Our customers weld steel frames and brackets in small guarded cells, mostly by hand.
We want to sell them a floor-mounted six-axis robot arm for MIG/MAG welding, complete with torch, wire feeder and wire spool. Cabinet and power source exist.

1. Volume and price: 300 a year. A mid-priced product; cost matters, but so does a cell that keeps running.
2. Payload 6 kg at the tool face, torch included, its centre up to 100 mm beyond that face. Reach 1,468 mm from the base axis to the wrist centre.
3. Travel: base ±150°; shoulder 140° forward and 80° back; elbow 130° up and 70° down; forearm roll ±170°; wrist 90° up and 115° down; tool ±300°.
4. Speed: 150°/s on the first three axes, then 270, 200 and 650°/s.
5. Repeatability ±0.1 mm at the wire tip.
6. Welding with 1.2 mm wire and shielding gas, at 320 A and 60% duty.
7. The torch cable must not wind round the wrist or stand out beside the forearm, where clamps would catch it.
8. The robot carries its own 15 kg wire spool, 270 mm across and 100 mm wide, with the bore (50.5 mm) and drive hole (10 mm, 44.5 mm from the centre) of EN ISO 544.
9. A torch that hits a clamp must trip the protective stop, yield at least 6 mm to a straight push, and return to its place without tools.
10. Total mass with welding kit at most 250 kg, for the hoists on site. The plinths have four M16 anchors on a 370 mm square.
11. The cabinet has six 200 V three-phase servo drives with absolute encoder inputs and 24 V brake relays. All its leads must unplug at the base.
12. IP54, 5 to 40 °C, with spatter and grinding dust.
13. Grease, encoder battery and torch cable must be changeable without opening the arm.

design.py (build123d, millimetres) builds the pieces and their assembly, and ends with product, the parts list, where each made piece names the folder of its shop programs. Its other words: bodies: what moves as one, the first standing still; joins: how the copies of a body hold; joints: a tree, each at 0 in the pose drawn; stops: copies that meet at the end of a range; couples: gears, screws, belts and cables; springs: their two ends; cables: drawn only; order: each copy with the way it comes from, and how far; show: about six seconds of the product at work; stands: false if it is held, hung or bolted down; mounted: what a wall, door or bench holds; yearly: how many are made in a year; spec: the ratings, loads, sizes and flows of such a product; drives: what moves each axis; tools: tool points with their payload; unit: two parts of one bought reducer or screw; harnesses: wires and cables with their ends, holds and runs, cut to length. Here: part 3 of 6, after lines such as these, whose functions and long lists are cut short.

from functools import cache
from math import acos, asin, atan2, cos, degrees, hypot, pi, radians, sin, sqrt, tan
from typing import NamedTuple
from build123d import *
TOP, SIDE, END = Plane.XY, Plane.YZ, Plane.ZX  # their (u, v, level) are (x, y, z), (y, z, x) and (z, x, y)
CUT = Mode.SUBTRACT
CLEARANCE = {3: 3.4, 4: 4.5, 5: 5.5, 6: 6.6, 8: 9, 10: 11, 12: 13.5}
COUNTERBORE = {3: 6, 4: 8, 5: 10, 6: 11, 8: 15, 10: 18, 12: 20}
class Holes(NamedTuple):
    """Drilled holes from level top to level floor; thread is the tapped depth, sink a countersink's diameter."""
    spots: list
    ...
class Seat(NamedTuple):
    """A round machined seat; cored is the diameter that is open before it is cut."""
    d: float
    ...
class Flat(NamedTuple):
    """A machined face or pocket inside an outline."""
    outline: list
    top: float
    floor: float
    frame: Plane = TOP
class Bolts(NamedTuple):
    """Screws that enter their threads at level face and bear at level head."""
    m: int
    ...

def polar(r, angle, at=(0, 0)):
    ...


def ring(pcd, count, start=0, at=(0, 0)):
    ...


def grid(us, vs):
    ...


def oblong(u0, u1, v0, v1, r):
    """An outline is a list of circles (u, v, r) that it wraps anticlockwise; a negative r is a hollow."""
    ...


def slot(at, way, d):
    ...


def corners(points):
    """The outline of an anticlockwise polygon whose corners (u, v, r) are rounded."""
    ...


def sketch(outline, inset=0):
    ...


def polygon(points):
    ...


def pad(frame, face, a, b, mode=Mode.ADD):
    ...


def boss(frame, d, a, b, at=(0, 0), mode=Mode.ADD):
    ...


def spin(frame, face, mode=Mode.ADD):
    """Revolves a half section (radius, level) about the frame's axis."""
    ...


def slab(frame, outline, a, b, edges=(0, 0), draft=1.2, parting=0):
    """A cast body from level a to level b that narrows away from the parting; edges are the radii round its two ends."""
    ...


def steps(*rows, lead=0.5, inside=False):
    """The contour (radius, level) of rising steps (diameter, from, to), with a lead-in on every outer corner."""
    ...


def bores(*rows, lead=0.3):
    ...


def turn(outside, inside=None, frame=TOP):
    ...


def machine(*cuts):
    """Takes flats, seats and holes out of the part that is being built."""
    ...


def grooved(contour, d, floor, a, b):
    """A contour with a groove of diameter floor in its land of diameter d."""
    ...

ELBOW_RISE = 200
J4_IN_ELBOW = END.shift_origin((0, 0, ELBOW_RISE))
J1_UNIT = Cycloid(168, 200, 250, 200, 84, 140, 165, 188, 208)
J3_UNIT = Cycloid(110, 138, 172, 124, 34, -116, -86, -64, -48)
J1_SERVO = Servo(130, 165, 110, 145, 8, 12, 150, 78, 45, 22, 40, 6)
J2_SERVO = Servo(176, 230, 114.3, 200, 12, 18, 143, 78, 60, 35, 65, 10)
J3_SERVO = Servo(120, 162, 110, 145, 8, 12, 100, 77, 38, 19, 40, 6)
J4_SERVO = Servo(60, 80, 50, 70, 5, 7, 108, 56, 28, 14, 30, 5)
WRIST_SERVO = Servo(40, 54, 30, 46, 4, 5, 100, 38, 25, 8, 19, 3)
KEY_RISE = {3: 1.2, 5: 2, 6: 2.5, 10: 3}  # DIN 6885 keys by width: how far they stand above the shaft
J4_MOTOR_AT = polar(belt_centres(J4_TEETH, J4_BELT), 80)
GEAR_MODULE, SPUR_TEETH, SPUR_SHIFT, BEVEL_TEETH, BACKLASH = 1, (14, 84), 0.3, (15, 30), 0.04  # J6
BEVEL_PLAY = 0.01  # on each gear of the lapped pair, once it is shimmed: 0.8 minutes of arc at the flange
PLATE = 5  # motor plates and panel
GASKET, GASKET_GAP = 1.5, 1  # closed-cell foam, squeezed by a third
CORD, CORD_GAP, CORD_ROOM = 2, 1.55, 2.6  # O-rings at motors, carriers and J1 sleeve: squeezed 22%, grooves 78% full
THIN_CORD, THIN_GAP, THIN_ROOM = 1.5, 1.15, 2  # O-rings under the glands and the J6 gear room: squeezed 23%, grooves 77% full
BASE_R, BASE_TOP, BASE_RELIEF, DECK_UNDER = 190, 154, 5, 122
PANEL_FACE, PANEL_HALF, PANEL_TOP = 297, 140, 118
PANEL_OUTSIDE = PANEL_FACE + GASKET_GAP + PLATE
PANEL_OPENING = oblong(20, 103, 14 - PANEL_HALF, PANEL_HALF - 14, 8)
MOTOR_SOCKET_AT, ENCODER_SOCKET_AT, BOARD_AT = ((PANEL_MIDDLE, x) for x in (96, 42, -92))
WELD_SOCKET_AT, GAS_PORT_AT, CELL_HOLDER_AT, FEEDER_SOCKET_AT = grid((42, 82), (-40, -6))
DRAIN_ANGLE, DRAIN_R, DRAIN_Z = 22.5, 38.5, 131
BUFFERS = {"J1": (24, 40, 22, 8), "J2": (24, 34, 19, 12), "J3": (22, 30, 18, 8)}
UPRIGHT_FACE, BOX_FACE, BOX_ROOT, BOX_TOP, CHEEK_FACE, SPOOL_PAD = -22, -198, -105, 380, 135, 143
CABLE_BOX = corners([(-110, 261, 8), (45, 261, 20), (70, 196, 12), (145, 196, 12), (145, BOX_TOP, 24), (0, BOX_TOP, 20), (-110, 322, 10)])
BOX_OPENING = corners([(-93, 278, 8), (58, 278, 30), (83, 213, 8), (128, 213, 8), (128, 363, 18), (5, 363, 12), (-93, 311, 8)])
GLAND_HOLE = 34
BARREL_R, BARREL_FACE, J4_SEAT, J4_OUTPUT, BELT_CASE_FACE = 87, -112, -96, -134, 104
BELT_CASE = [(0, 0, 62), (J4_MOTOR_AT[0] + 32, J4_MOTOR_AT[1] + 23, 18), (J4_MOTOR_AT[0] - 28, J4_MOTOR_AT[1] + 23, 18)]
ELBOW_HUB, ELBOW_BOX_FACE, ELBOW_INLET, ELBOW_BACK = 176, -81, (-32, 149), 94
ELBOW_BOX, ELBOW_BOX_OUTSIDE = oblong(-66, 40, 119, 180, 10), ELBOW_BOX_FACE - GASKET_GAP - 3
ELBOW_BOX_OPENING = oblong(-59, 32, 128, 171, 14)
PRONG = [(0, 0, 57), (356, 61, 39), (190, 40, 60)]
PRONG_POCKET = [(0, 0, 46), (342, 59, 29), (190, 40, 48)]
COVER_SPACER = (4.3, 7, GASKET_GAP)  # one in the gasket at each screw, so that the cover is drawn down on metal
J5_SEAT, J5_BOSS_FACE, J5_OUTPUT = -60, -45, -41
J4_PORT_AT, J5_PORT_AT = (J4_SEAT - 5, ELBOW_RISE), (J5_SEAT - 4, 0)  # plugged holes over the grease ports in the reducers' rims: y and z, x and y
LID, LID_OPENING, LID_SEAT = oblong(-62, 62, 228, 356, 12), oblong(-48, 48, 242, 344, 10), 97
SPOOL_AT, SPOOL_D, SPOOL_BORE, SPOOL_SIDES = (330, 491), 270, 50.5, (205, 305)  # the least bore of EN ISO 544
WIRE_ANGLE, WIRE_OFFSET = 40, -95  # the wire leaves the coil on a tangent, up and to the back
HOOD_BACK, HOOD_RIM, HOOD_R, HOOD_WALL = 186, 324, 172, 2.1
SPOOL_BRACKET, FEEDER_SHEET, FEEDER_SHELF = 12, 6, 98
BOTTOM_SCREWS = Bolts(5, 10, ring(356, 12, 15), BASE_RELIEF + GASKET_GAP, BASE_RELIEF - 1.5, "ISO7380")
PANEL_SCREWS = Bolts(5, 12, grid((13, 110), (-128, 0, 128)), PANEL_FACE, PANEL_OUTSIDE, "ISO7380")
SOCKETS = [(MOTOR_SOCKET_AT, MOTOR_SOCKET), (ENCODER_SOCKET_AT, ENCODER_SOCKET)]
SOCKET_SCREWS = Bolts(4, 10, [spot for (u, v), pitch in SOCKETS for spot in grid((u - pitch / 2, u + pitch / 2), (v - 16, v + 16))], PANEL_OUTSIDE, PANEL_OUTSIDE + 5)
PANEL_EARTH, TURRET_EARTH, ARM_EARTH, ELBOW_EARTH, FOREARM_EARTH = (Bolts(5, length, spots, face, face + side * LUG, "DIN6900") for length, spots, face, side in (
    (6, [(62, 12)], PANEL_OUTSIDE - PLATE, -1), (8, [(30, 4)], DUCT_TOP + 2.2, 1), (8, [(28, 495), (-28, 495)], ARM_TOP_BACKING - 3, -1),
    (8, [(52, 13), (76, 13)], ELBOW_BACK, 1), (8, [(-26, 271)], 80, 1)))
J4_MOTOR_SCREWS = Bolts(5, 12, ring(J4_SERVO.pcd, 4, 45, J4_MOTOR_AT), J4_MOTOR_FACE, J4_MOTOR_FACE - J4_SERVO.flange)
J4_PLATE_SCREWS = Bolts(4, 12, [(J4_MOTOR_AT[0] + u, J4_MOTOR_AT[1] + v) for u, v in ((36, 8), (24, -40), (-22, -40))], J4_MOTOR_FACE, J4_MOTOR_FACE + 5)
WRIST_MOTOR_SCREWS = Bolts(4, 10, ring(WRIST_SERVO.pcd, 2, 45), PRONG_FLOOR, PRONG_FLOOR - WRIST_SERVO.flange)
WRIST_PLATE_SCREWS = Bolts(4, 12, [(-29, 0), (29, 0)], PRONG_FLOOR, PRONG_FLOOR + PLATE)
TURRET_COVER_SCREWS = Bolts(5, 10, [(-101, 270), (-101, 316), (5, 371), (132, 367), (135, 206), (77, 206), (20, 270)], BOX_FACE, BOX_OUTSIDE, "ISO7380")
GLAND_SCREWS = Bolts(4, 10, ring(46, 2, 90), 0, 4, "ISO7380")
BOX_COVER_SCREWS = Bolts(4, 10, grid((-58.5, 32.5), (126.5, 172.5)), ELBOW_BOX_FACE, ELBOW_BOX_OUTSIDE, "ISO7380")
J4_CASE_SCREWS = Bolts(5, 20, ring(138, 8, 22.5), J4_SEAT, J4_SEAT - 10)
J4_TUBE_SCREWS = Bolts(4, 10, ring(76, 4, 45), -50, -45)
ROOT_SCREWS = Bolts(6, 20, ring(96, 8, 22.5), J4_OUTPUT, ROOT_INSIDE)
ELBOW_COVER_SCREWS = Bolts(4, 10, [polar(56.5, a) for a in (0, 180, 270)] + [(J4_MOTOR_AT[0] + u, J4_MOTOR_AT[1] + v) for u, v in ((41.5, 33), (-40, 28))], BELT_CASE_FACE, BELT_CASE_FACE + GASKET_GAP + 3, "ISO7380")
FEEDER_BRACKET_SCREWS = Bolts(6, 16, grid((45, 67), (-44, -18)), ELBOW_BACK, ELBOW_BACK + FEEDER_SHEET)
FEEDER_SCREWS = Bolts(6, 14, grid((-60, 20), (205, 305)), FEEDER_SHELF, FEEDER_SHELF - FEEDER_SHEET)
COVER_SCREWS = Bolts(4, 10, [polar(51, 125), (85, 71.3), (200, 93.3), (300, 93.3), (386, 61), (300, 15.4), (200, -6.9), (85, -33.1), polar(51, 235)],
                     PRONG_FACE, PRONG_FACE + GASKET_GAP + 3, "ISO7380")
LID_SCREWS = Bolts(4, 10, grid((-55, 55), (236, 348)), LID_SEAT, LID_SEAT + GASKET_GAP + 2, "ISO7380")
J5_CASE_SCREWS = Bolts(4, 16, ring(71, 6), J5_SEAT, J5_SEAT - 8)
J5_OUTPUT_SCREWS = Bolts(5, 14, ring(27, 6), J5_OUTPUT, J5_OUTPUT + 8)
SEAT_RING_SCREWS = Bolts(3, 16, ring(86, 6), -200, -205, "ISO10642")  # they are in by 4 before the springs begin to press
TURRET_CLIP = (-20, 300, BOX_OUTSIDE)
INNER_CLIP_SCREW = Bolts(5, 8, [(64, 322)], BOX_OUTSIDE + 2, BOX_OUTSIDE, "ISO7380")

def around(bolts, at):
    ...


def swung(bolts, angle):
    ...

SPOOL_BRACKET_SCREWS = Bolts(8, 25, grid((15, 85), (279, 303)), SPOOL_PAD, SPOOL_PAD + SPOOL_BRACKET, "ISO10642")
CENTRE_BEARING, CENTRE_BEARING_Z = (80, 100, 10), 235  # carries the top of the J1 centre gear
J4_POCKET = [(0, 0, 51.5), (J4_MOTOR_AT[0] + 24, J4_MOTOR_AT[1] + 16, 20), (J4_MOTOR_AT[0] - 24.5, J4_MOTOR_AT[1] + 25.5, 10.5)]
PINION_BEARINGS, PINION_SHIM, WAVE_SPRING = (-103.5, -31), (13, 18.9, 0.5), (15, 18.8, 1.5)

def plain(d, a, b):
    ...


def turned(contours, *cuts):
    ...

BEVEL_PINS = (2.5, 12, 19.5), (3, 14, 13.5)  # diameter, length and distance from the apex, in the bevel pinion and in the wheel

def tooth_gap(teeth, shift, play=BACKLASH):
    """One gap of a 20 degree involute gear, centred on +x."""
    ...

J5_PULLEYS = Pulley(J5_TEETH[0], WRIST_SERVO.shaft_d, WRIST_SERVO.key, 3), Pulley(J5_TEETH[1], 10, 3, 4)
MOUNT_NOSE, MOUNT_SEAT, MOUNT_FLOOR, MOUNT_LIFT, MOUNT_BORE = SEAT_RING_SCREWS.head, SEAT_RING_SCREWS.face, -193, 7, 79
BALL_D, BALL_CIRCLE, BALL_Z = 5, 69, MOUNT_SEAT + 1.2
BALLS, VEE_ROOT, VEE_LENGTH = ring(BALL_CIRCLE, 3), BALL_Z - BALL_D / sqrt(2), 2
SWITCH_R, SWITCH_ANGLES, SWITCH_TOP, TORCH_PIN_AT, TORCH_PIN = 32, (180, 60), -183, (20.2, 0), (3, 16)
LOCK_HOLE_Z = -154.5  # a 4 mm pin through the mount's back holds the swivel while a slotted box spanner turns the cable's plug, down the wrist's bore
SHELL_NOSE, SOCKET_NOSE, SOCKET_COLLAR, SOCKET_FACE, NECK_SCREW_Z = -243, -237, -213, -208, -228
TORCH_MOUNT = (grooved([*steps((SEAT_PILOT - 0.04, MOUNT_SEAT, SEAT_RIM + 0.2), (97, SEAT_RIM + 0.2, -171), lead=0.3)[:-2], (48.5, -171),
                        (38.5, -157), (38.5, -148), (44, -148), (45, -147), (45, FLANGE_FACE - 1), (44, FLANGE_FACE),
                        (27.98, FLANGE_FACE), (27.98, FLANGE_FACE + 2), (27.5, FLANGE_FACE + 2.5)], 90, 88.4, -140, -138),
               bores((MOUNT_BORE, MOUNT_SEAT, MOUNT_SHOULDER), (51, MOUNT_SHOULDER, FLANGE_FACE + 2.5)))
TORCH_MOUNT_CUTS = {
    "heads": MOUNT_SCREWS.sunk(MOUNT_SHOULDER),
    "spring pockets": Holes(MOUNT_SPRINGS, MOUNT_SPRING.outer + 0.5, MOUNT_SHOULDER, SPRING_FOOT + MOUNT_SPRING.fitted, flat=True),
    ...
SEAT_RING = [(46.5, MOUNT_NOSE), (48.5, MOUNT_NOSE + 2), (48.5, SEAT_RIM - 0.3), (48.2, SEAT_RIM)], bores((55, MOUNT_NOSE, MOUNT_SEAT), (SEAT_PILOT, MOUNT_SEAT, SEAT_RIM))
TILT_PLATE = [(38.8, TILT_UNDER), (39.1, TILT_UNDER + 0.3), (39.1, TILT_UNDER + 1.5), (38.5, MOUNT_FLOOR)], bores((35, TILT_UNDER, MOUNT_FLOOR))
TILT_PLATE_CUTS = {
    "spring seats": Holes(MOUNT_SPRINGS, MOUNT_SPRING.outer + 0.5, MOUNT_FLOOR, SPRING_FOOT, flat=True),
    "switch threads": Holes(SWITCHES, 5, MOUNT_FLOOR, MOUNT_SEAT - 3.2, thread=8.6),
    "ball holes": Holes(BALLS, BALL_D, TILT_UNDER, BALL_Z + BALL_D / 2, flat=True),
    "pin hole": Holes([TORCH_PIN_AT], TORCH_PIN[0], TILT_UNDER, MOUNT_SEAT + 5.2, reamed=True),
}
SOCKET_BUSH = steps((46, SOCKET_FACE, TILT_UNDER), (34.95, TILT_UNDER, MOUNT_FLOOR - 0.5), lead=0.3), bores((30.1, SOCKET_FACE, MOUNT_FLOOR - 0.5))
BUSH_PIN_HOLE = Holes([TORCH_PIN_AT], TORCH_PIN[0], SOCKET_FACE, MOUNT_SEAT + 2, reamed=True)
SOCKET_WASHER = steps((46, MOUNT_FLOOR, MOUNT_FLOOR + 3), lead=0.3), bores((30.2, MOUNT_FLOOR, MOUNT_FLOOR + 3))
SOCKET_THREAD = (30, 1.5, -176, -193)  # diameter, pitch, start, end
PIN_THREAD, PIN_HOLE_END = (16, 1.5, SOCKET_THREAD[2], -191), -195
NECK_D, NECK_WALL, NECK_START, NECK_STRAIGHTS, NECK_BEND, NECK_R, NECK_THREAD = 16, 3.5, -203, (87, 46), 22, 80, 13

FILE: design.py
NECK_SOCKET = (steps((39.9, SOCKET_NOSE, SOCKET_COLLAR), (45.5, SOCKET_COLLAR, SOCKET_FACE), (30, SOCKET_FACE, SOCKET_THREAD[2])),
               [*bores((NECK_D + 0.03, SOCKET_NOSE, NECK_START), (8, NECK_START, -200))[:3], *plain(8, NECK_START, PIN_HOLE_END - 1.2), *plain(14.5, PIN_HOLE_END, PIN_THREAD[3]), *plain(16, PIN_THREAD[3], PIN_THREAD[2])])
SOCKET_GROOVE = (18.4, -212, -210)  # for the neck's O-ring
# Below the O-ring half of the socket's nose is cut free as a jaw, which the neck screw draws shut with 6 kN: 30 MPa on the copper.
# A pin in a notch of the neck's end clocks it
CLAMP_SLIT, CLAMP_CROSS_CUT, NECK_PIN, NECK_PIN_Z = 3, (-219, -217), (3, 10), NECK_START - 2.5
NECK_SCREW = Bolts(5, 16, [(12.5, NECK_SCREW_Z)], -CLAMP_SLIT / 2, 5.5)
SOCKET_CUTS = {
    "screw head": NECK_SCREW.sunk(20, SIDE)._replace(d=9),
    "screw way": NECK_SCREW.clear(SIDE),
    "neck screw": NECK_SCREW.tapped(SIDE, through=16),
    "shell screw": Holes([(0, NECK_SCREW_Z)], 6, 20, 11.5, SIDE, thread=6.5),
    "neck pin": Holes([(0, NECK_PIN_Z)], NECK_PIN[0], 15, 5, SIDE, reamed=True),
    "slit": Flat([(SOCKET_NOSE - 2, 0, CLAMP_SLIT / 2), (CLAMP_CROSS_CUT[0], 0, CLAMP_SLIT / 2)], 20, 7.5, END),
    "pin hole": Holes([polar(TORCH_PIN_AT[0], -90)], TORCH_PIN[0], SOCKET_FACE, SOCKET_FACE - 4.1, flat=True),
}
# The shell insulates the live socket; the brass ferrule in its nose only grips the neck's sleeve, and is dead
TORCH_SHELL = (steps((47, SHELL_NOSE, -219), (53, -219, -214), (50, -214, SOCKET_FACE), lead=1),
               bores((22, SHELL_NOSE, SHELL_NOSE + 3), (NECK_D + 2, SHELL_NOSE + 3, SOCKET_NOSE), (40, SOCKET_NOSE, SOCKET_COLLAR - 0.2), (45.7, SOCKET_COLLAR - 0.2, SOCKET_FACE)))
SHELL_CUTS = {"shell screw": Holes([(0, NECK_SCREW_Z)], 6.1, 23.5, 18, SIDE), "key way": Holes(NECK_SCREW.spots, 9, 23.5, 9, SIDE, flat=True)}
COLLAR_END = -264
NECK_COLLAR = steps((24, COLLAR_END, SHELL_NOSE), (22.04, SHELL_NOSE, SHELL_NOSE + 2.8)), bores((NECK_D + 2, COLLAR_END, SHELL_NOSE + 2.8))
NECK_NOTCH = Flat([(z, 0, NECK_PIN[0] / 2 + 0.02) for z in (NECK_PIN_Z - 1, NECK_START + 2)], NECK_D / 2, 4, END)
# The neck's notched end passes inside the O-ring without touching it; a cone then spreads the ring (ISO 3601-2)
NECK_PILOT, NECK_PILOT_END, NECK_LEAD_IN = 15, NECK_START - 5.5, 20
NECK_CONE = [(NECK_D / 2, NECK_PILOT_END - (NECK_D - NECK_PILOT) / 2 / tan(radians(NECK_LEAD_IN))), (NECK_PILOT / 2, NECK_PILOT_END)]
NECK_END = Pos(0, NECK_R, NECK_START - NECK_STRAIGHTS[0]) * Rot(NECK_BEND, 0, 0) * Pos(0, -NECK_R, -NECK_STRAIGHTS[1]) * Rot(180, 0, 0)
HOLDER_THREADS = (10, 1, -10, -2), (12, 1, 24, 6)
TIP_HOLDER = steps((10, -10, -2.5), (8.6, -2.5, 0), (14, 0, 4), (10.6, 4, 6.5), (12, 6.5, 24), (10, 24, 44)), plain(5, -10, 44)
TIP_THREAD, TIP_SEAT, BUSH_THREAD = (6, 1, 36, 42.3), (6, 1, 44, 33), (12, 1, 4, 24)
CONTACT_TIP = [*steps((6, 36, 42), (4.6, 42, 44), (8, 44, 70))[:-2], (4, 63), (2.5, 70)], [(1.25, 36), (1.25, 61), (0.65, 61.2), (0.65, 70)]  # M6 tip for 1.2 wire
INSULATOR_BACK = -21  # the insulator covers the neck's hot end, and its nose stands between the live holder and the nozzle
NECK_INSULATOR = steps((19.6, INSULATOR_BACK, 1.4), (16.9, 1.4, 4), lead=0.3), bores((NECK_D + 0.1, INSULATOR_BACK, 0), (14.1, 0, 4))
NOZZLE_BEAD = (18, 21)  # the nozzle is rolled into a groove of its bush
NOZZLE_BUSH = grooved(steps((17.05, 4, 24)), 17.05, 16, *NOZZLE_BEAD), plain(12, 4, 24)
DIFFUSER = (24, 33, 36)  # its skirt, and the face with the gas holes, which shields the bush from the arc
NOZZLE = [(9.5, 1.5), (10, 2), (10, 52), (7, 72)], [(8.8, 1.5), (8.5, 1.8), (8.5, DIFFUSER[2] + 0.1), (8, DIFFUSER[2] + 0.1), (8, 52), (5.8, 52.8), (5.8, 72)]
GAS_HOLES = [Holes([(0, 27)], 2.5, 5, -6, SIDE), Holes([(30, 0)], 2.5, 5, -6, END)]
HOLDER_FLATS, TIP_FLATS = ([Flat(oblong(-9, 9, a, b, 2.1), side * d / 2, side * across / 2, SIDE) for side in (1, -1)] for d, across, a, b in ((14, 12, -1, 5), (8, 7, 46, 54)))


def make_torch_mount():
    return turned(TORCH_MOUNT, *TORCH_MOUNT_CUTS.values())


def make_seat_ring():
    with BuildPart() as part:
        turn(*SEAT_RING)
        vee = loft([TOP.offset(VEE_ROOT + rise) * sketch(slot(BALLS[0], (VEE_LENGTH / 2, 0), 2 * rise)) for rise in (0.05, 2.5)], ruled=True, mode=Mode.PRIVATE)
        with PolarLocations(0, len(BALLS)):
            add(vee, mode=CUT)
        machine(SEAT_RING_SCREWS.clear())
    return part.part


def make_tilt_plate():
    return turned(TILT_PLATE, *TILT_PLATE_CUTS.values())


def make_socket_bush():
    return turned(SOCKET_BUSH, BUSH_PIN_HOLE)


def make_socket_washer():
    return turned(SOCKET_WASHER)


def make_neck_socket():
    with BuildPart() as part:
        turn(*NECK_SOCKET)
        boss(TOP, *SOCKET_GROOVE, mode=CUT)
        pad(TOP, sketch(oblong(-21, CLAMP_SLIT / 2, -21, 21, 0)), *CLAMP_CROSS_CUT, CUT)
        machine(*SOCKET_CUTS.values())
    return part.part


def make_torch_shell():
    return turned(TORCH_SHELL, *SHELL_CUTS.values())


def make_neck_collar():
    return turned(NECK_COLLAR)


def along_neck(d, bore, start, beyond=0):
    """A tube that follows the neck from the level start to beyond its end."""
    bend = NECK_START - NECK_STRAIGHTS[0]
    with BuildSketch(mode=Mode.PRIVATE) as section:
        Circle(d / 2)
        Circle(bore / 2, mode=CUT)
    pad(TOP, section.face(), bend, start)
    revolve(TOP.offset(bend) * section.face(), Axis((0, NECK_R, bend), (1, 0, 0)), NECK_BEND)
    pad(Plane(NECK_END), section.face(), -NECK_STRAIGHTS[1], beyond)


def make_torch_neck():
    with BuildPart() as part:
        along_neck(NECK_D, NECK_D - 2 * NECK_WALL, NECK_START)
        boss(Plane(NECK_END), HOLDER_THREADS[0][0], -NECK_THREAD, 0, mode=CUT)
        spin(TOP, polygon([*NECK_CONE, (NECK_PILOT / 2, NECK_START), (NECK_D, NECK_START), (NECK_D, NECK_CONE[0][1])]), CUT)
        machine(NECK_NOTCH)
    return part.part


def neck_sleeve():
    with BuildPart() as part:
        along_neck(NECK_D + 2, NECK_D, SOCKET_NOSE, INSULATOR_BACK)
    return part.part


def neck_liner():
    """Leads the wire from the power pin to the contact tip; the gas flows round it"""
    with BuildPart() as part:
        along_neck(4, 2, -203, TIP_THREAD[2])
        turn(steps((7.9, -203, -188.1), lead=0), [(1, -203), (1, -191), (1.8, -188.1)])
        with Locations((0, 4.1, -195), (0, -4.1, -195)):
            Box(10, 4, 20, mode=CUT)
    return part.part


def make_tip_holder():
    with BuildPart() as part:
        turn(*TIP_HOLDER)
        boss(TOP, TIP_SEAT[0], *TIP_SEAT[2:], mode=CUT)
        machine(*GAS_HOLES, *HOLDER_FLATS)
    return part.part


def make_contact_tip():
    return turned(CONTACT_TIP, *TIP_FLATS)


def gas_diffuser():
    a, b, c = DIFFUSER
    return turned((plain(16.9, a, c), plain(15, a, b) + plain(10.05, b, c)), Holes(ring(13, 8), 1.8, c, b - 0.1, flat=True))


SWIVEL_LENGTH, PLUG_END = 40, 60
PLUG_THREAD = (16, 1.5, SWIVEL_LENGTH, SWIVEL_LENGTH - 8)


def torch_swivel():
    """Rotor, insulated signal rings and stator of the rotary coupling, on the socket's end; it passes current, gas, wire and the crash loop"""
    rotor = steps((16, -12, 0), (24, 0, 10), (20, 10, 24), (23, 24, 30)), plain(7, -12, 30)
    stator = steps((28, 10.05, SWIVEL_LENGTH)), bores((20.06, 10.05, 23.95), (23.1, 23.95, 30.05), (7, 30.05, PLUG_THREAD[3] - 0.5), (16, PLUG_THREAD[3] - 0.5, SWIVEL_LENGTH), lead=0)
    return turned(rotor), collar(24, 28, 10), turned(stator, Holes([(LOCK_HOLE_Z - SOCKET_THREAD[2], 0)], 4.2, 14, 11, END, flat=True))


def torch_plug():
    """The end fitting that the torch cable comes with"""
    with BuildPart() as part:
        turn(steps((16, PLUG_THREAD[3], SWIVEL_LENGTH), (23.8, SWIVEL_LENGTH, PLUG_END)), plain(7, PLUG_THREAD[3], PLUG_END))
        hexagon(24, SWIVEL_LENGTH + 1, SWIVEL_LENGTH + 9)
        boss(TOP, 7, SWIVEL_LENGTH, PLUG_END, mode=CUT)
    return part.part


def crash_switch():
    """A plunger switch that the seat ring holds closed; it is screwed in 0.3 past its switching point and locked by a nut"""
    return turned((steps((2, MOUNT_SEAT, MOUNT_SEAT + 1.5), (5, MOUNT_SEAT + 1.5, SWITCH_TOP), lead=0.3), None))


def make_neck_insulator():
    return turned(NECK_INSULATOR)


def make_nozzle():
    return turned((grooved(NOZZLE[0], 20, 19.2, *NOZZLE_BEAD), grooved(NOZZLE[1], 17, 16, *NOZZLE_BEAD)))


# ---------------------------------------------------------------- spool holder

AXLE_FOOT, AXLE_SHOULDER, HUB_FOOT, BRAKE_FACE = SPOOL_PAD + SPOOL_BRACKET, HOOD_BACK - 6, SPOOL_SIDES[0] - 12, 280
AXLE_SCREWS = Bolts(8, 25, ring(36, 2), AXLE_FOOT, SPOOL_PAD)
HOOD_SCREWS = Bolts(5, 16, ring(46, 3, 90), AXLE_SHOULDER, HOOD_BACK + HOOD_WALL, "ISO7380")
HOOD_RIM_SCREWS = Bolts(5, 8, ring(180, 6), HOOD_BACK, HOOD_BACK + HOOD_WALL, "ISO7380")
# The brake's disc springs stand in series on the axle's plain shank, so that they follow the acetal hub as it shrinks, grows and wears
BRAKE_DISCS, BRAKE_DISC_FREE, BRAKE_DISC_FITTED, BRAKE_WASHER = 5, 1.6, 1.4, (13, 24, 2.5)
BRAKE_TOP = BRAKE_FACE + BRAKE_DISCS * BRAKE_DISC_FITTED
AXLE_THREAD, HUB_THREAD = (12, 1.75, 307, BRAKE_TOP), (48, 2, 318, 304)
SPOOL_AXLE = steps((58, AXLE_FOOT, AXLE_SHOULDER), (24.6, AXLE_SHOULDER, HUB_FOOT), (19.9, HUB_FOOT, 277), (12, 277, AXLE_THREAD[2])), None
SPOOL_HUB = steps((108, HUB_FOOT, SPOOL_SIDES[0]), (SPOOL_BORE - 0.5, SPOOL_SIDES[0], 300), (48, 300, HUB_THREAD[2]), lead=1), bores((20, HUB_FOOT, BRAKE_FACE), (34, BRAKE_FACE, HUB_THREAD[2]))
DRIVE_PIN = Bolts(5, 12, [(44.5, 0)], SPOOL_SIDES[0], SPOOL_SIDES[0])  # its 8.5 mm head enters the 10 mm drive hole of EN ISO 544
HUB_NUT = steps((78, SPOOL_SIDES[1], 317), lead=1), plain(HUB_THREAD[0], SPOOL_SIDES[1], 317)

HOOD_DRAFT, HOOD_CORNER, HOOD_HOLES = 3, 26, (25, 25)
COIL_MIDDLE = sum(SPOOL_SIDES) / 2
HOOD_PORT_R = HOOD_R - (HOOD_RIM - COIL_MIDDLE) * tan(radians(HOOD_DRAFT))
HOOD_PORT = Rot(0, 0, degrees(asin(WIRE_OFFSET / HOOD_PORT_R))) * Pos(HOOD_PORT_R, 0, COIL_MIDDLE) * Rot(0, 90 + HOOD_DRAFT, 0)
CONDUIT_TAB, CONDUIT_TAB_HALF = 171, 22  # outer face and half width of the hood plate's bent arm, which takes the conduit's pull
# The wire is live back to the coil: two shouldered bushes insulate the conduit's coupling and its nut from the plate
CONDUIT_HOLE, BUSH_FLANGE = 20.3, 3
CONDUIT_BUSH = steps((20, -2.8, 0), (32, 0, BUSH_FLANGE), lead=0.3), bores((16.2, -2.8, BUSH_FLANGE))


def make_spool_axle():
    return turned(SPOOL_AXLE, AXLE_SCREWS.tapped(), HOOD_SCREWS.tapped())


def make_spool_hub():
    return turned(SPOOL_HUB, DRIVE_PIN.tapped())


def make_hub_nut():
    return turned(HUB_NUT)


def make_conduit_bush():
    return turned(CONDUIT_BUSH)


def hood_section(inset, rim):
    back = HOOD_BACK + inset
    radius = [HOOD_R - inset - (HOOD_RIM - x) * tan(radians(HOOD_DRAFT)) for x in (back, rim)]
    return sketch(corners([(0, back, 0), (radius[0], back, HOOD_CORNER - inset), (radius[1], rim, 0), (0, rim, 0)]))


def make_spool_hood():
    with BuildPart() as part:
        spin(TOP, hood_section(0, HOOD_RIM))
        spin(TOP, hood_section(HOOD_WALL, HOOD_RIM + 1), CUT)
        machine(HOOD_SCREWS.from_behind(), HOOD_RIM_SCREWS.from_behind(), Seat(HOOD_HOLES[0], HOOD_BACK, HOOD_BACK + 4), Holes([(0, 0)], HOOD_HOLES[1], 1, -6, Plane(HOOD_PORT)))
    return part.part




class Blank(NamedTuple):
    """A laser-cut plate on z = 0: holes are (diameter, spots), windows are outlines, taps are (thread, spots), sunk are countersunk screws."""
    thickness: float
    outline: list
    holes: list
    windows: list = []
    taps: list = []
    sunk: list = []


BOARD_OUTLINE, BOARD_THICKNESS, BOARD_HOLES, STANDOFF = oblong(-39, 39, -31, 31, 4), 1.6, grid((-35, 35), (-27, 27)), 10
BOARD_FACE = PANEL_OUTSIDE - STANDOFF
BOARD_SCREWS = around(Bolts(3, 8, BOARD_HOLES, BOARD_FACE, BOARD_FACE - BOARD_THICKNESS), BOARD_AT)
BASE_CLAMP_SCREWS = Bolts(5, 8, [(-24, 112), (24, 112), (-84, 100)], BASE_RELIEF, BOTTOM_SCREWS.head, "ISO7380")
ELBOW_CLIP_SCREWS, ELBOW_CLIP_ANGLES = Bolts(5, 6, [(14, 196), (60, 146)], ELBOW_BOX_OUTSIDE, ELBOW_BOX_OUTSIDE - 3, "ISO7380"), (110, -85)
WELD_OUTLET_AT, OUTLET_PEG = (104, 230), 17  # a peg keeps the outlet from turning, and another the panel's welding socket
WELD_LUG, LUG_MOUTH = 4, (0, 41, 4)  # palm and mouth of a 70 mm2 lug
FEEDER_BEND = HOOD_PLATE_BEND = 9

BOTTOM_PLATE = Blank(1.5, [(0, 0, 187)], [(5.5, BOTTOM_SCREWS.spots + BASE_CLAMP_SCREWS.spots)])
CONNECTOR_PLATE = Blank(PLATE, oblong(BASE_RELIEF, PANEL_TOP, 3 - PANEL_HALF, PANEL_HALF - 3, 5),
                        [(5.5, PANEL_SCREWS.spots), (4.2, [*BOARD_SCREWS.spots, polar(OUTLET_PEG, 180, WELD_SOCKET_AT)]), (20.3, [FEEDER_SOCKET_AT, WELD_SOCKET_AT, CELL_HOLDER_AT]), (16.3, [GAS_PORT_AT])],
                        [oblong(u - pitch / 2 + 9.5, u + pitch / 2 - 9.5, v - 17.5, v + 17.5, 3) for (u, v), pitch in SOCKETS], [(4, SOCKET_SCREWS.spots), (5, PANEL_EARTH.spots)])
TURRET_COVER = Blank(2, [(y, z, r - 2) for y, z, r in CABLE_BOX],
                     [(5.5, TURRET_COVER_SCREWS.spots + INNER_CLIP_SCREW.spots + [TURRET_CLIP[:2]]), (20.3, [WELD_OUTLET_AT]), (4.2, [polar(OUTLET_PEG, 0, WELD_OUTLET_AT)])])
ELBOW_COVER = Blank(3, BELT_CASE, [(4.5, ELBOW_COVER_SCREWS.spots), (51, [(0, 0)])])
# Two wings of the box cover carry the clips that hold the feeder's cables on the elbow's side of J3
BOX_COVER = Blank(3, corners([(-65, 120, 9), (72, 120, 9), (72, 160, 12), (28, 220, 9), (-6, 220, 9), (-16, 179, 9), (-65, 179, 9)]),
                  [(4.5, BOX_COVER_SCREWS.spots), (GLAND_HOLE, [ELBOW_INLET])], taps=[(4, ring(46, 2, 0, ELBOW_INLET)), (5, ELBOW_CLIP_SCREWS.spots)])
FOREARM_LID = Blank(2, LID, [(4.5, LID_SCREWS.spots)])
J4_PLATE = Blank(PLATE, [(u + J4_MOTOR_AT[0], v + J4_MOTOR_AT[1], r) for u, v, r in ((-26, -41, 7), (27, -41, 7), (34, 6, 8), (34, 12, 8), (24, 24.5, 9), (-24, 24.5, 9))],
                 [(J4_SERVO.pilot + 0.2, [J4_MOTOR_AT])], [slot(at, (0, 1.5), 4.5) for at in J4_PLATE_SCREWS.spots], [(5, J4_MOTOR_SCREWS.spots)])
WRIST_PLATE = Blank(PLATE, oblong(-36, 36, -23, 23, 8), [(WRIST_SERVO.pilot + 0.2, [(0, 0)])], [slot(at, (1.5, 0), 4.5) for at in WRIST_PLATE_SCREWS.spots], [(4, WRIST_MOTOR_SCREWS.spots)])
SPOOL_ARM = Blank(SPOOL_BRACKET, [(15, 281, 15), (88, 281, 15), (*SPOOL_AT, 32), (52, 378, -60), (15, 303, 15)],
                  [(9, around(swung(AXLE_SCREWS, WIRE_ANGLE), SPOOL_AT).spots)], sunk=[SPOOL_BRACKET_SCREWS._replace(face=0, head=SPOOL_BRACKET).clear()])
HOOD_PLATE = Blank(HOOD_BACK - AXLE_SHOULDER, [(0, 0, 100)], [(HOOD_HOLES[0], [(0, 0)]), (6, HOOD_SCREWS.spots)], taps=[(5, HOOD_RIM_SCREWS.spots)])
PANEL_GASKET = Blank(GASKET, CONNECTOR_PLATE.outline, [(5.5, PANEL_SCREWS.spots)], [PANEL_OPENING])
TURRET_GASKET = Blank(GASKET, TURRET_COVER.outline, [(5.5, TURRET_COVER_SCREWS.spots)], [BOX_OPENING])
ELBOW_GASKET = Blank(GASKET, BELT_CASE, [(4.5, ELBOW_COVER_SCREWS.spots)], [J4_POCKET])
LID_GASKET = Blank(GASKET, LID, [(4.5, LID_SCREWS.spots)], [LID_OPENING])
PRONG_GASKET = Blank(GASKET, [(y, z, r - 1) for y, z, r in PRONG], [(COVER_SPACER[1], COVER_SCREWS.spots)], [PRONG_POCKET])
BOX_GASKET = Blank(GASKET, [(y, z, r - 1) for y, z, r in ELBOW_BOX], [(4.5, BOX_COVER_SCREWS.spots)], [ELBOW_BOX_OPENING])
BOTTOM_GASKET = Blank(GASKET, BOTTOM_PLATE.outline, [(5.5, BOTTOM_SCREWS.spots), (338, [(0, 0)])])
FEEDER_LEG, FEEDER_TABLE = (-62, 0, 35), (-76, 36, 150, 322)  # x from, x to, bottom; x from, x to, y from, y to


def plate(blank):
    with BuildPart() as part:
        with BuildSketch():
            if len(blank.outline) > 1:
                add(sketch(blank.outline))
            else:
                Circle(blank.outline[0][2])
            for d, spots in blank.holes + blank.taps:
                with Locations(*spots):
                    Circle(d / 2, mode=CUT)
            for window in blank.windows:
                add(sketch(window), mode=CUT)
        extrude(amount=blank.thickness)
        if blank.sunk:
            machine(*blank.sunk)
    return part.part


def hood_plate_flat(end):
    a, b = WIRE_OFFSET - CONDUIT_TAB_HALF, WIRE_OFFSET + CONDUIT_TAB_HALF
    return HOOD_PLATE._replace(outline=[*HOOD_PLATE.outline, (100, a + 20, 20), (end, a, 0), (end, b, 0), (140, b + 20, -20)])


def make_hood_plate():
    inner, top, reach = CONDUIT_TAB - HOOD_PLATE.thickness, COIL_MIDDLE + CONDUIT_TAB_HALF, HOOD_PLATE_BEND + HOOD_PLATE.thickness
    start = CONDUIT_TAB - reach - 1
    section = corners([(start, AXLE_SHOULDER, 0), (CONDUIT_TAB, AXLE_SHOULDER, reach), (CONDUIT_TAB, top, 0), (inner, top, 0), (inner, HOOD_BACK, HOOD_PLATE_BEND), (start, HOOD_BACK, 0)])
    with BuildPart() as part:
        add(Pos(0, 0, AXLE_SHOULDER) * plate(hood_plate_flat(start)))
        pad(Plane.XZ, sketch(section), -WIRE_OFFSET - CONDUIT_TAB_HALF, -WIRE_OFFSET + CONDUIT_TAB_HALF)
        boss(SIDE, CONDUIT_HOLE, inner, CONDUIT_TAB, (WIRE_OFFSET, COIL_MIDDLE), CUT)
    return part.part


def feeder_shelf(start):
    (a, b, _), (left, right, front, back) = FEEDER_LEG, FEEDER_TABLE
    return corners([(a, start, 0), (b, start, 0), (b, front - 30, 10), (right, front + 20, 10), (right, back, 10), (left, back, 10), (left, front + 20, 10), (a, front - 30, 10)])


def make_feeder_bracket():
    (a, b, bottom), reach = FEEDER_LEG, FEEDER_BEND + FEEDER_SHEET
    inner, under, start = ELBOW_BACK + FEEDER_SHEET, FEEDER_SHELF - FEEDER_SHEET, ELBOW_BACK + reach + 1
    with BuildPart() as part:
        pad(SIDE, sketch(corners([(ELBOW_BACK, bottom, 0), (inner, bottom, 0), (inner, under, FEEDER_BEND), (start, under, 0), (start, FEEDER_SHELF, 0), (ELBOW_BACK, FEEDER_SHELF, reach)])), a, b)
        pad(TOP, sketch(feeder_shelf(start)), under, FEEDER_SHELF)
        machine(FEEDER_BRACKET_SCREWS.clear(END), FEEDER_SCREWS.clear())
    return part.part


def make_battery_board():
    return plate(Blank(BOARD_THICKNESS, BOARD_OUTLINE, [(3.2, BOARD_HOLES)]))


# ---------------------------------------------------------------- bought drives

O_RING_CORD, O_RING_DEPTH = 3, 2.4


def cycloid_case(unit, screws):
    a, groove = unit.face, unit.seat + 6
    with BuildPart() as part:
        turn(steps((unit.body, a + 6, unit.heads), (unit.flange, unit.heads, unit.seat), (unit.spigot - 0.04, unit.seat, unit.end), lead=1),
             bores((unit.carrier + 0.1, a + 6, a + 29.95), (unit.carrier + 6.1, a + 29.95, a + 45.05), (unit.carrier + 0.1, a + 45.05, unit.end), lead=0))
        spin(TOP, sketch(oblong(unit.spigot / 2 - O_RING_DEPTH, unit.flange, groove - 2, groove + 2, 0)), CUT)
        if unit is J3_UNIT:  # the seal carrier with its own screws and grease nipple
            turn(plain(unit.flange - 2, -103, -95), plain(unit.body - 2, -103, -95))
            for spot in ring(154, 12, 15):
                boss(TOP, 13, -109.5, -103, spot)
            boss(END, 7, 80, 95, (-99, 0))
            machine(Holes(screws.spots, 14, -103, -94, flat=True))
        machine(screws.clear())
    return part.part


def cycloid_carrier(unit, screws):
    a = unit.face
    inside = bores((71, a, a + 12), (unit.bore, a + 12, unit.end)) if unit is J1_UNIT else bores((unit.bore, a, unit.end))
    ways = [Holes(ring(unit.bore, 3, DRAIN_ANGLE), 16, unit.end, a + 4, flat=True)] * (unit is J1_UNIT)  # the grease's ways down past the crankshafts
    return turned((steps((unit.carrier - 0.04, a, a + 30), (unit.carrier + 6, a + 30, a + 45), (unit.carrier - 0.04, a + 45, unit.end)), inside), screws.tapped(), *ways)


def centre_gear():
    bottom, (d, _, width) = J1_UNIT.face + 12.05, CENTRE_BEARING
    top = CENTRE_BEARING_Z + width
    return turned((steps((J1_UNIT.bore - 0.1, bottom, 209), (168, 209, 218), (183, 218, 233), (85, 233, CENTRE_BEARING_Z), (d + 0.02, CENTRE_BEARING_Z, top)), bores((71, bottom, top))))


# Input gears: outside steps in the motor's frame, and the screw that draws each onto the shaft's end
J1_GEAR = [(56.5, -52, -37), (36, -37, -8)], Bolts(6, 20, [(0, 0)], -J1_SERVO.shaft, -46)
J2_GEAR = [(22, -112, -72), (48, -72, -8)], Bolts(8, 60, [(0, 0)], -J2_SERVO.shaft, -112)
J3_GEAR = [(16, -98, -54), (32, -54, -8)], Bolts(6, 70, [(0, 0)], -J3_SERVO.shaft, -98)


def shaft_key(servo, mode=Mode.ADD):
    pad(TOP, sketch(oblong(0, servo.shaft_d / 2 + KEY_RISE[servo.key], -servo.key / 2, servo.key / 2, 0)), -servo.shaft, -8 if servo.large else -6, mode)


def input_gear(servo, rows, screw):
    with BuildPart() as part:
        turn(steps(*rows), plain(CLEARANCE[screw.m], rows[0][1], -8))
        boss(TOP, servo.shaft_d, -servo.shaft, 0, mode=CUT)
        boss(TOP, COUNTERBORE[screw.m], screw.head - 10, screw.head, mode=CUT)
        shaft_key(servo, CUT)
    return part.part


def servo_inside(servo):
    """Rotor diameter, the magnets' two ends, the brake's two ends and the encoder's two ends."""
    return round(0.48 * servo.frame), servo.flange + 6, round(0.62 * servo.body), round(0.62 * servo.body) + 6, servo.body - 5, servo.body + 3, servo.body + 17


def servo_sockets(servo, side=1):
    """Mouth and way out of the power socket and of the encoder socket."""
    if servo is WRIST_SERVO:
        return [((24, side * 6, z), (0, side, 0)) for z in (servo.body - 8, servo.body + 8)]
    if servo is J4_SERVO:
        return [((30.5, y, servo.body + 14), (1, 0, 0)) for y in (-11, 11)]
    return [((servo.frame / 2 + 14, y, servo.body - 34), (1, 0, 0)) for y in (-16, 16)]


def motor_seams(servo):
    """The joint of the rear end shield, and the step and flutes of the encoder's cap."""
    half, cap, step, end = servo.frame / 2, servo.cap_d / 2, servo.body + 0.35 * servo.cap, servo.body + servo.cap
    with BuildSketch(mode=Mode.PRIVATE) as core:
        Rectangle(servo.frame - 2, servo.frame - 2)
        Circle(servo.corner / 2 - 1, mode=Mode.INTERSECT)
    for inside, a, b in ((core.face(), servo.body - 21, servo.body - 20), (sketch(oblong(-cap, cap, -cap, cap, 0.72 * cap), 2), step, step + 1.5)):
        with BuildSketch(mode=Mode.PRIVATE) as rim:
            Rectangle(2 * half + 2, 2 * half + 2)
            add(inside, mode=CUT)
        pad(TOP, rim.face(), a, b, CUT)
    for spot in ring(1.1 * servo.cap_d, 4, 45):
        boss(TOP, 13, step, end, spot, CUT)
    for spot in ring(1.02 * servo.cap_d, 4, 45):
        boss(TOP, 5, step - 1, step + 3, spot)


def servo_housing(servo, side=1):
    half, end = servo.frame / 2, servo.body + servo.cap
    rotor, front, back, brake_a, brake_b, encoder_a, encoder_b = servo_inside(servo)
    notch = servo.pcd / sqrt(8) - servo.m
    with BuildPart() as part:
        pad(TOP, sketch(oblong(-half, half, -half, half, 0)), 0, servo.body)
        boss(TOP, servo.corner, 0, servo.body, mode=Mode.INTERSECT)
        flutes = [extrude(TOP.offset(servo.flange) * sketch(oblong(notch, servo.frame, notch, servo.frame, servo.m)), servo.body, dir=(0, 0, 1), mode=Mode.PRIVATE)]
        flutes += [Pos(half, s * 0.2 * servo.frame, servo.body / 2) * Box(3, 0.035 * servo.frame, servo.body - 2 * servo.flange, mode=Mode.PRIVATE) for s in (-1, 1) if servo.large]
        with PolarLocations(0, 4):
            add(flutes, mode=CUT)
        turn(steps((servo.pilot - 0.04, -2.5 - 1.5 * servo.large, 1)))
        add(slab(TOP, oblong(*[s * servo.cap_d / 2 for s in (-1, 1, -1, 1)], 0.36 * servo.cap_d), servo.body, end, (0, 0.07 * servo.cap_d)))
        if servo.large:
            motor_seams(servo)
        if servo is J3_SERVO:
            add(slab(TOP, oblong(-24, 24, half - 3, half + 15, 3), servo.body - 44, servo.body, (2, 2), draft=0))  # terminal box
        if servo is J2_SERVO:
            boss(END, 18, half - 2, half + 8, (90, 0))  # lifting boss
            for spot in grid((-half + 8, half - 8), (-45, 45)) + grid((-45, 45), (-half + 8, half - 8)):
                boss(TOP, 9, servo.body, servo.body + 5, spot)
        if servo is WRIST_SERVO:
            pad(TOP, sketch(oblong(17, 28.5, -6, 6, 0)), servo.body - 16, servo.body + 17)
        if servo is J4_SERVO:
            pad(TOP, sketch(oblong(15, 28.5, -20, 20, 0)), servo.body + 5, servo.body + 23)
        for at, _ in servo_sockets(servo, side) * (servo is not WRIST_SERVO):
            boss(SIDE, 19 if servo.large else 14, half - 2, at[0], at[1:])
        spin(TOP, polygon([(0, -5), *steps((servo.shaft_d + 0.06, -5, front - 0.05), (rotor + 1, front - 0.05, back + 0.05), (servo.shaft_d + 0.06, back + 0.05, brake_a),
                                           (0.7 * servo.frame, brake_a, brake_b), (servo.shaft_d + 1, brake_b, encoder_a), (0.75 * servo.cap_d, encoder_a, encoder_b), lead=0), (0, encoder_b)]), CUT)
        machine(Holes(ring(servo.pcd, 4, 45), CLEARANCE[servo.m], servo.flange, -1))
    return part.part


@cache
def servo_rotor(servo):
    rotor, front, back, _, brake_b, _, encoder_b = servo_inside(servo)
    with BuildPart() as part:
        turn(steps((servo.shaft_d, -servo.shaft, front), (rotor, front, back), (servo.shaft_d, back, brake_b), (6, brake_b, encoder_b - 2), lead=0.3))
        shaft_key(servo)
        if servo.large:
            machine({J1_SERVO: J1_GEAR, J2_SERVO: J2_GEAR, J3_SERVO: J3_GEAR}[servo][1].tapped())
    return part.part


@cache
def servo_brake(servo):
    a, b = servo_inside(servo)[3:5]
    return turned((plain(0.7 * servo.frame, a, b), plain(servo.shaft_d + 1, a, b)))


@cache
def servo_encoder(servo):
    a, b = servo_inside(servo)[5:]
    return turned((plain(0.75 * servo.cap_d, a, b), plain(7, a, b)))


def grease_ports(d, level):
    """Filling and drain port in a reducer's rim, each with its own plug 2 below the surface."""
    return [Holes([(level, 0)], 4, side * d / 2, side * (d / 2 - 2), END, flat=True) for side in (1, -1)]


def j4_reducer():
    """Case with the circular spline, output with the flexspline, and hollow wave generator."""
    case = steps((149.96, J4_SEAT - 10, J4_SEAT), (123.96, J4_SEAT, -62)), bores((112.1, J4_SEAT - 10, -100.05), (116.1, -100.05, -87.95), (104.1, -87.95, -66), (62.1, -66, -62), lead=0)
    output = steps((119.96, J4_OUTPUT, -107), (112, -107, -100), (116, -100, -88), (104, -88, -68)), bores((76, J4_OUTPUT, J4_OUTPUT + 3), (52, J4_OUTPUT + 3, -112), (100, -112, -68))
    wave = steps((62, -108, -84), (99.6, -84, -70), (70, -70, -66.05), (62, -66.05, -61.95), (86, -61.95, -50), (59.96, -50, -47.5)), bores((55, -108, -47.5))
    return turned(case, J4_CASE_SCREWS.clear(), *grease_ports(149.96, J4_PORT_AT[0])), turned(output, ROOT_SCREWS.tapped()), turned(wave, J4_TUBE_SCREWS.tapped())


def j5_reducer():
    """Case, output and input shaft with its wave generator."""
    case = (steps((56, -82, J5_SEAT - 8), (79, J5_SEAT - 8, J5_SEAT), (62.97, J5_SEAT, -45)),
            bores((10.06, -82, -78.05), (16.1, -78.05, -73.95), (10.06, -73.95, -71), (44.1, -71, -56.05), (52.1, -56.05, -46.95), (38.1, -46.95, -45), lead=0))
    output = steps((44, -70, -56), (52, -56, -47), (37.97, -47, J5_OUTPUT), lead=0.3), bores((41, -70, -55), (10, -55, J5_OUTPUT))
    with BuildPart() as wave:
        turn(steps((10, -98, -78), (16, -78, -74), (10, -74, -69), (40.6, -69, -61), lead=0.3))
        add(parallel_key(J5_PULLEYS[1], -97.5, -85.5))
    return turned(case, J5_CASE_SCREWS.clear(), *grease_ports(79, J5_PORT_AT[0])), turned(output, J5_OUTPUT_SCREWS.tapped()), wave.part


def bevel_gear(which):
    """A straight bevel gear with its apex at the origin and its hub toward +z."""
    teeth, mate = BEVEL_TEETH[which], BEVEL_TEETH[1 - which]
    bore, hub, end = ((6, 13, 22.5), (8, 16, 17))[which]
    cone, length, toe = degrees(atan2(teeth, mate)), GEAR_MODULE * hypot(teeth, mate) / 2, 0.72
    tip, root = (polar(h * GEAR_MODULE, -cone, polar(length, 90 - cone)) for h in (0.9, -2))
    spur = teeth / cos(radians(cone))
    gap = Rot(0, cone, 0) * Pos(-GEAR_MODULE * spur / 2, 0, length) * tooth_gap(spur, 0, BEVEL_PLAY)
    with BuildPart() as part:
        spin(TOP, polygon([(bore / 2, toe * root[1]), (toe * root[0], toe * root[1]), (toe * tip[0], toe * tip[1]), tip, root, (hub / 2, root[1] + 0.6), (hub / 2, end), (bore / 2, end)]))
        cutter = loft([gap.transform_geometry(Matrix([[f, 0, 0, 0], [0, f, 0, 0], [0, 0, f, 0]])) for f in (toe - 0.05, 1.03)], ruled=True, mode=Mode.PRIVATE)
        with PolarLocations(0, teeth, 180 / teeth * which):
            add(cutter, mode=CUT)
        boss(SIDE, BEVEL_PINS[which][0], -hub, hub, (0, BEVEL_PINS[which][2]), CUT)
    return part.part


FEEDER_FRONT, FEEDER_BACK = 195, 335
FEEDER_STUD = Plane(origin=(-62, 178, 232), z_dir=(-0.35, -0.94, 0))
FEEDER_PORTS = [(142, -84), (142, -56)]  # z and x of the control socket and the gas inlet


def wire_feeder():
    """Four-roll feeder on insulating feet."""
    with BuildPart() as part:
        add(slab(SIDE, oblong(FEEDER_FRONT, FEEDER_BACK, 124, 254, 14), -102, 46, (5, 5), draft=0))
        add(slab(SIDE, oblong(FEEDER_FRONT + 14, FEEDER_BACK - 14, 150, 240, 10), 44, 54, (0, 3)))
        boss(SIDE, 24, 52, 64, (265, 170))
        boss(END, 40, FEEDER_FRONT - 20, FEEDER_FRONT + 2, (ELBOW_RISE, 0))
        boss(END, 18, FEEDER_BACK - 2, FEEDER_BACK + 22, (ELBOW_RISE, 0))
        boss(FEEDER_STUD, 26, -40, 0)
        for spot, d in zip(FEEDER_PORTS, (20, 12)):
            boss(END, d, FEEDER_FRONT - 10, FEEDER_FRONT + 2, spot)
        for y in (222, 262):
            boss(TOP, 18, 250, 276, (-78, y))
        for spot in grid((166, 186), (-92, 36)):  # heads of the front panel's screws
            boss(END, 7, FEEDER_FRONT - 3, FEEDER_FRONT + 2, spot)
        for spot in FEEDER_SCREWS.spots:
            boss(TOP, 22, FEEDER_SHELF, 130, spot)
        machine(FEEDER_SCREWS.tapped(), Seat(27, FEEDER_FRONT - 20, FEEDER_FRONT + 20, J4_IN_ELBOW, fit=True))
    return part.part


# ---------------------------------------------------------------- standard parts

HEAD = {3: 5.5, 4: 7, 5: 8.5, 6: 10, 8: 13, 10: 16, 12: 18}
HEX_KEY = {3: 2.5, 4: 3, 5: 4, 6: 5, 8: 6, 10: 8, 12: 10}


def hexagon(across, a, b, mode=Mode.ADD):
    pad(TOP, polygon(ring(across / cos(pi / 6), 6)), a, b, mode)


@cache
def screw(norm, m, length):
    tip = [(m / 2 - 0.1 * m, -length), (m / 2, 0.1 * m - length)]
    head, key = {
        "ISO4762": ([(m / 2, 0), (HEAD[m] / 2, 0), (HEAD[m] / 2, 0.9 * m), (HEAD[m] / 2 - 0.1 * m, m)], HEX_KEY[m]),
        "ISO7380": ([(m / 2, 0), (0.95 * m, 0), (0.95 * m, 0.1 * m), (0.75 * m, 0.37 * m), (0.42 * m, 0.55 * m)], 0.6 * m),
        "ISO10642": ([(m / 2, -0.62 * m), (1.12 * m, 0)], 0.65 * m),
        "ISO4026": ([(m / 2, 0)], m / 2),
        "DIN6900": ([(m / 2, 0), (m, 0), (m, 0.8), (HEAD[m] / 2, 0.8), (HEAD[m] / 2, 0.9 * m), (HEAD[m] / 2 - 0.1 * m, m)], HEX_KEY[m]),
    }[norm]
    with BuildPart() as part:
        turn(tip + head)
        hexagon(key, head[-1][1] - 0.45 * m, head[-1][1], CUT)
    return part.part


@cache
def collar(bore, d, width):
    """A bearing's ring, a seal, a washer or a bush, on z = 0."""
    return turned((plain(d, 0, width), plain(bore, 0, width)))


def raceway(bore, d, width, play=0):
    land, a, b = bore + 0.32 * (d - bore) + 2 * play, width / 3 - play, 2 * width / 3 + play
    return plain(land, 0, a) + plain(land + 0.08 * (d - bore), a, b) + plain(land, b, width)


@cache
def inner_ring(bore, d, width):
    return turned((raceway(bore, d, width), plain(bore, 0, width)))


@cache
def outer_ring(bore, d, width):
    return turned((plain(d, 0, width), raceway(bore, d, width, 0.03)))


@cache
def lip_seal(bore, d, width):
    return turned((plain(d, 0, width), [(bore / 2 + 0.8, 0), (bore / 2, 0.6 * width), (bore / 2, 0.7 * width), (bore / 2 + 1.6, 0.7 * width), (bore / 2 + 2, 1.5), (d / 2 - 1.5, 1.5), (d / 2 - 1.5, width)]))


def o_ring(bore, cord=CORD):
    with BuildPart() as part:
        Torus((bore + cord) / 2, cord / 2)
    return part.part


def case_ring(unit):
    return unit.spigot - 5, O_RING_CORD


def buffer(axis):
    return collar(*BUFFERS[axis][:3])


def buffer_core(axis, screws):
    """It stands on z = 0 with its spigot below."""
    d, _, length, deep = BUFFERS[axis]
    seat = abs(screws.head - screws.face) - deep
    return turned((steps((d - 0.04, -deep, 0), (d, 0, length)), plain(screws.m + 0.2, -deep, seat) + plain(HEAD[screws.m] + 0.5, seat, length) * (seat < length)))


@cache
def dowel(d, length):
    return turned((steps((d, 0, length), lead=0.4), None))


@cache
def nut(m, across, height):
    with BuildPart() as part:
        hexagon(across, 0, height)
        boss(TOP, m, 0, height, mode=CUT)
    return part.part


@cache
def grommet(hole, wall, bore):
    return turned(([(hole / 2 - 0.5, -wall - 3), (hole / 2 + 1.2, -wall), *plain(hole, -wall, 0), *steps((hole + 6, 0, 2))], bores((bore, -wall - 3, 2), lead=1)))


@cache
def disc_spring():
    """DIN 2093 C 25, at its free height."""
    with BuildPart() as part:
        spin(TOP, polygon([(12.5, 0), (12.5, 0.7), (6.6, BRAKE_DISC_FREE), (6.1, BRAKE_DISC_FREE), (6.1, 0.9), (12, 0)]))
    return part.part


def circlip(bore, d, width):
    with BuildPart() as part:
        add(collar(bore, d, width))
        pad(TOP, sketch(oblong(-d, 0, -2.5, 2.5, 0)), 0, width, CUT)
    return part.part


def wave_spring(strip=0.25, squeeze=0.2):
    bore, d, room = WAVE_SPRING
    with BuildPart() as part:
        with BuildSketch(Plane.XZ):
            with BuildLine():
                for z in (0, strip):
                    ThreePointArc((-d / 2, z - squeeze), (0, z + room - strip), (d / 2, z - squeeze))
                for x in (-d / 2, d / 2):
                    Line((x, -squeeze), (x, strip - squeeze))
            make_face()
        extrude(amount=d, both=True)
        add(Pos(0, 0, -1) * collar(bore, d - 0.1, room + 2), mode=Mode.INTERSECT)
    return part.part


def parallel_key(pulley, a, b):
    with BuildPart() as part:
        pad(TOP, sketch(oblong(pulley.key_top - pulley.key, pulley.key_top, -pulley.key / 2, pulley.key / 2, 0)), a, b)
    return part.part


def ball():
    with BuildPart() as part:
        Sphere(BALL_D / 2)
    return part.part


def v_ring(bore, width=7):
    """Its lip runs on a face at z = 0."""
    return turned(([(bore / 2 + 3.5, -width), (bore / 2 + 5, -3), (bore / 2 + 1.5, -3), (bore / 2 + 5, -0.6), (bore / 2 + 5, 0)], [(bore / 2, -width), (bore / 2, -2.5), (bore / 2 + 4.2, 0)]))


def blind_grommet(hole, wall):
    return turned(([(hole / 2 - 0.5, -wall - 3), (hole / 2 + 1, -wall), *plain(hole, -wall, 0), *steps((hole + 4, 0, 1.5))], None))


def cell_holder():
    """A sealed tube through the panel; its cap unscrews from outside."""
    return turned((steps((18, -48, -14), (20, -14, 0), (26, 0, 4), (22, 4, 5), (24, 5, 15)), None))


CLIP_EYE, CLAMP_EYE, CLAMP_BORE = (14, 0, 9.5), 21, 24
GLAND_INSERT, GLAND_RING = ((27, -5, -3), (30, -3, 7), (27, 7, 9)), 36


def cable_lug():
    """A tubular lug, crimped solid on its conductor, that lies on z = 0 round its stud"""
    with BuildPart() as part:
        pad(TOP, sketch([(0, 0, 11), (0, 16, 7)]), 0, WELD_LUG)
        boss(END, 16.5, 19, LUG_MOUTH[1], (LUG_MOUTH[2], 0))
        boss(TOP, 8.4, 0, WELD_LUG, mode=CUT)
    return part.part


@cache
def cable_clip():
    with BuildPart() as part:
        pad(TOP, sketch(oblong(-7, CLIP_EYE[0], -6.5, 6.5, 2)), 0, 3)
        boss(END, 18.6, -7, 7, (CLIP_EYE[2], CLIP_EYE[0]))
        boss(END, 13.6, -7, 7, (CLIP_EYE[2], CLIP_EYE[0]), CUT)
        boss(TOP, 5.5, 0, 3, mode=CUT)
    return part.part


@cache
def harness_clamp(bore=CLAMP_BORE):
    with BuildPart() as part:
        pad(END, sketch([(4, -7, 4), (CLAMP_EYE, 0, bore / 2 + 3.5), (4, 7, 4)]), -7, 7)
        boss(END, bore, -7, 7, (CLAMP_EYE, 0), CUT)
        boss(TOP, 5, 0, 7.5, mode=CUT)
    return part.part


@cache
def conduit_flange():
    with BuildPart() as part:
        turn(steps((GLAND_HOLE - 0.4, -5, 0), (58, 0, 4), (36, 4, 9), lead=1), bores(*GLAND_INSERT, lead=0))
        spin(TOP, sketch(oblong(GLAND_RING / 2 - 0.25, GLAND_RING / 2 - 0.25 + THIN_ROOM, -1, THIN_GAP, 0)), CUT)
        machine(GLAND_SCREWS.clear())
    return part.part


def gland_insert(bundle):
    return turned((steps(*GLAND_INSERT, lead=0), bores((bundle, GLAND_INSERT[0][1], GLAND_INSERT[-1][2]), lead=0.5)))
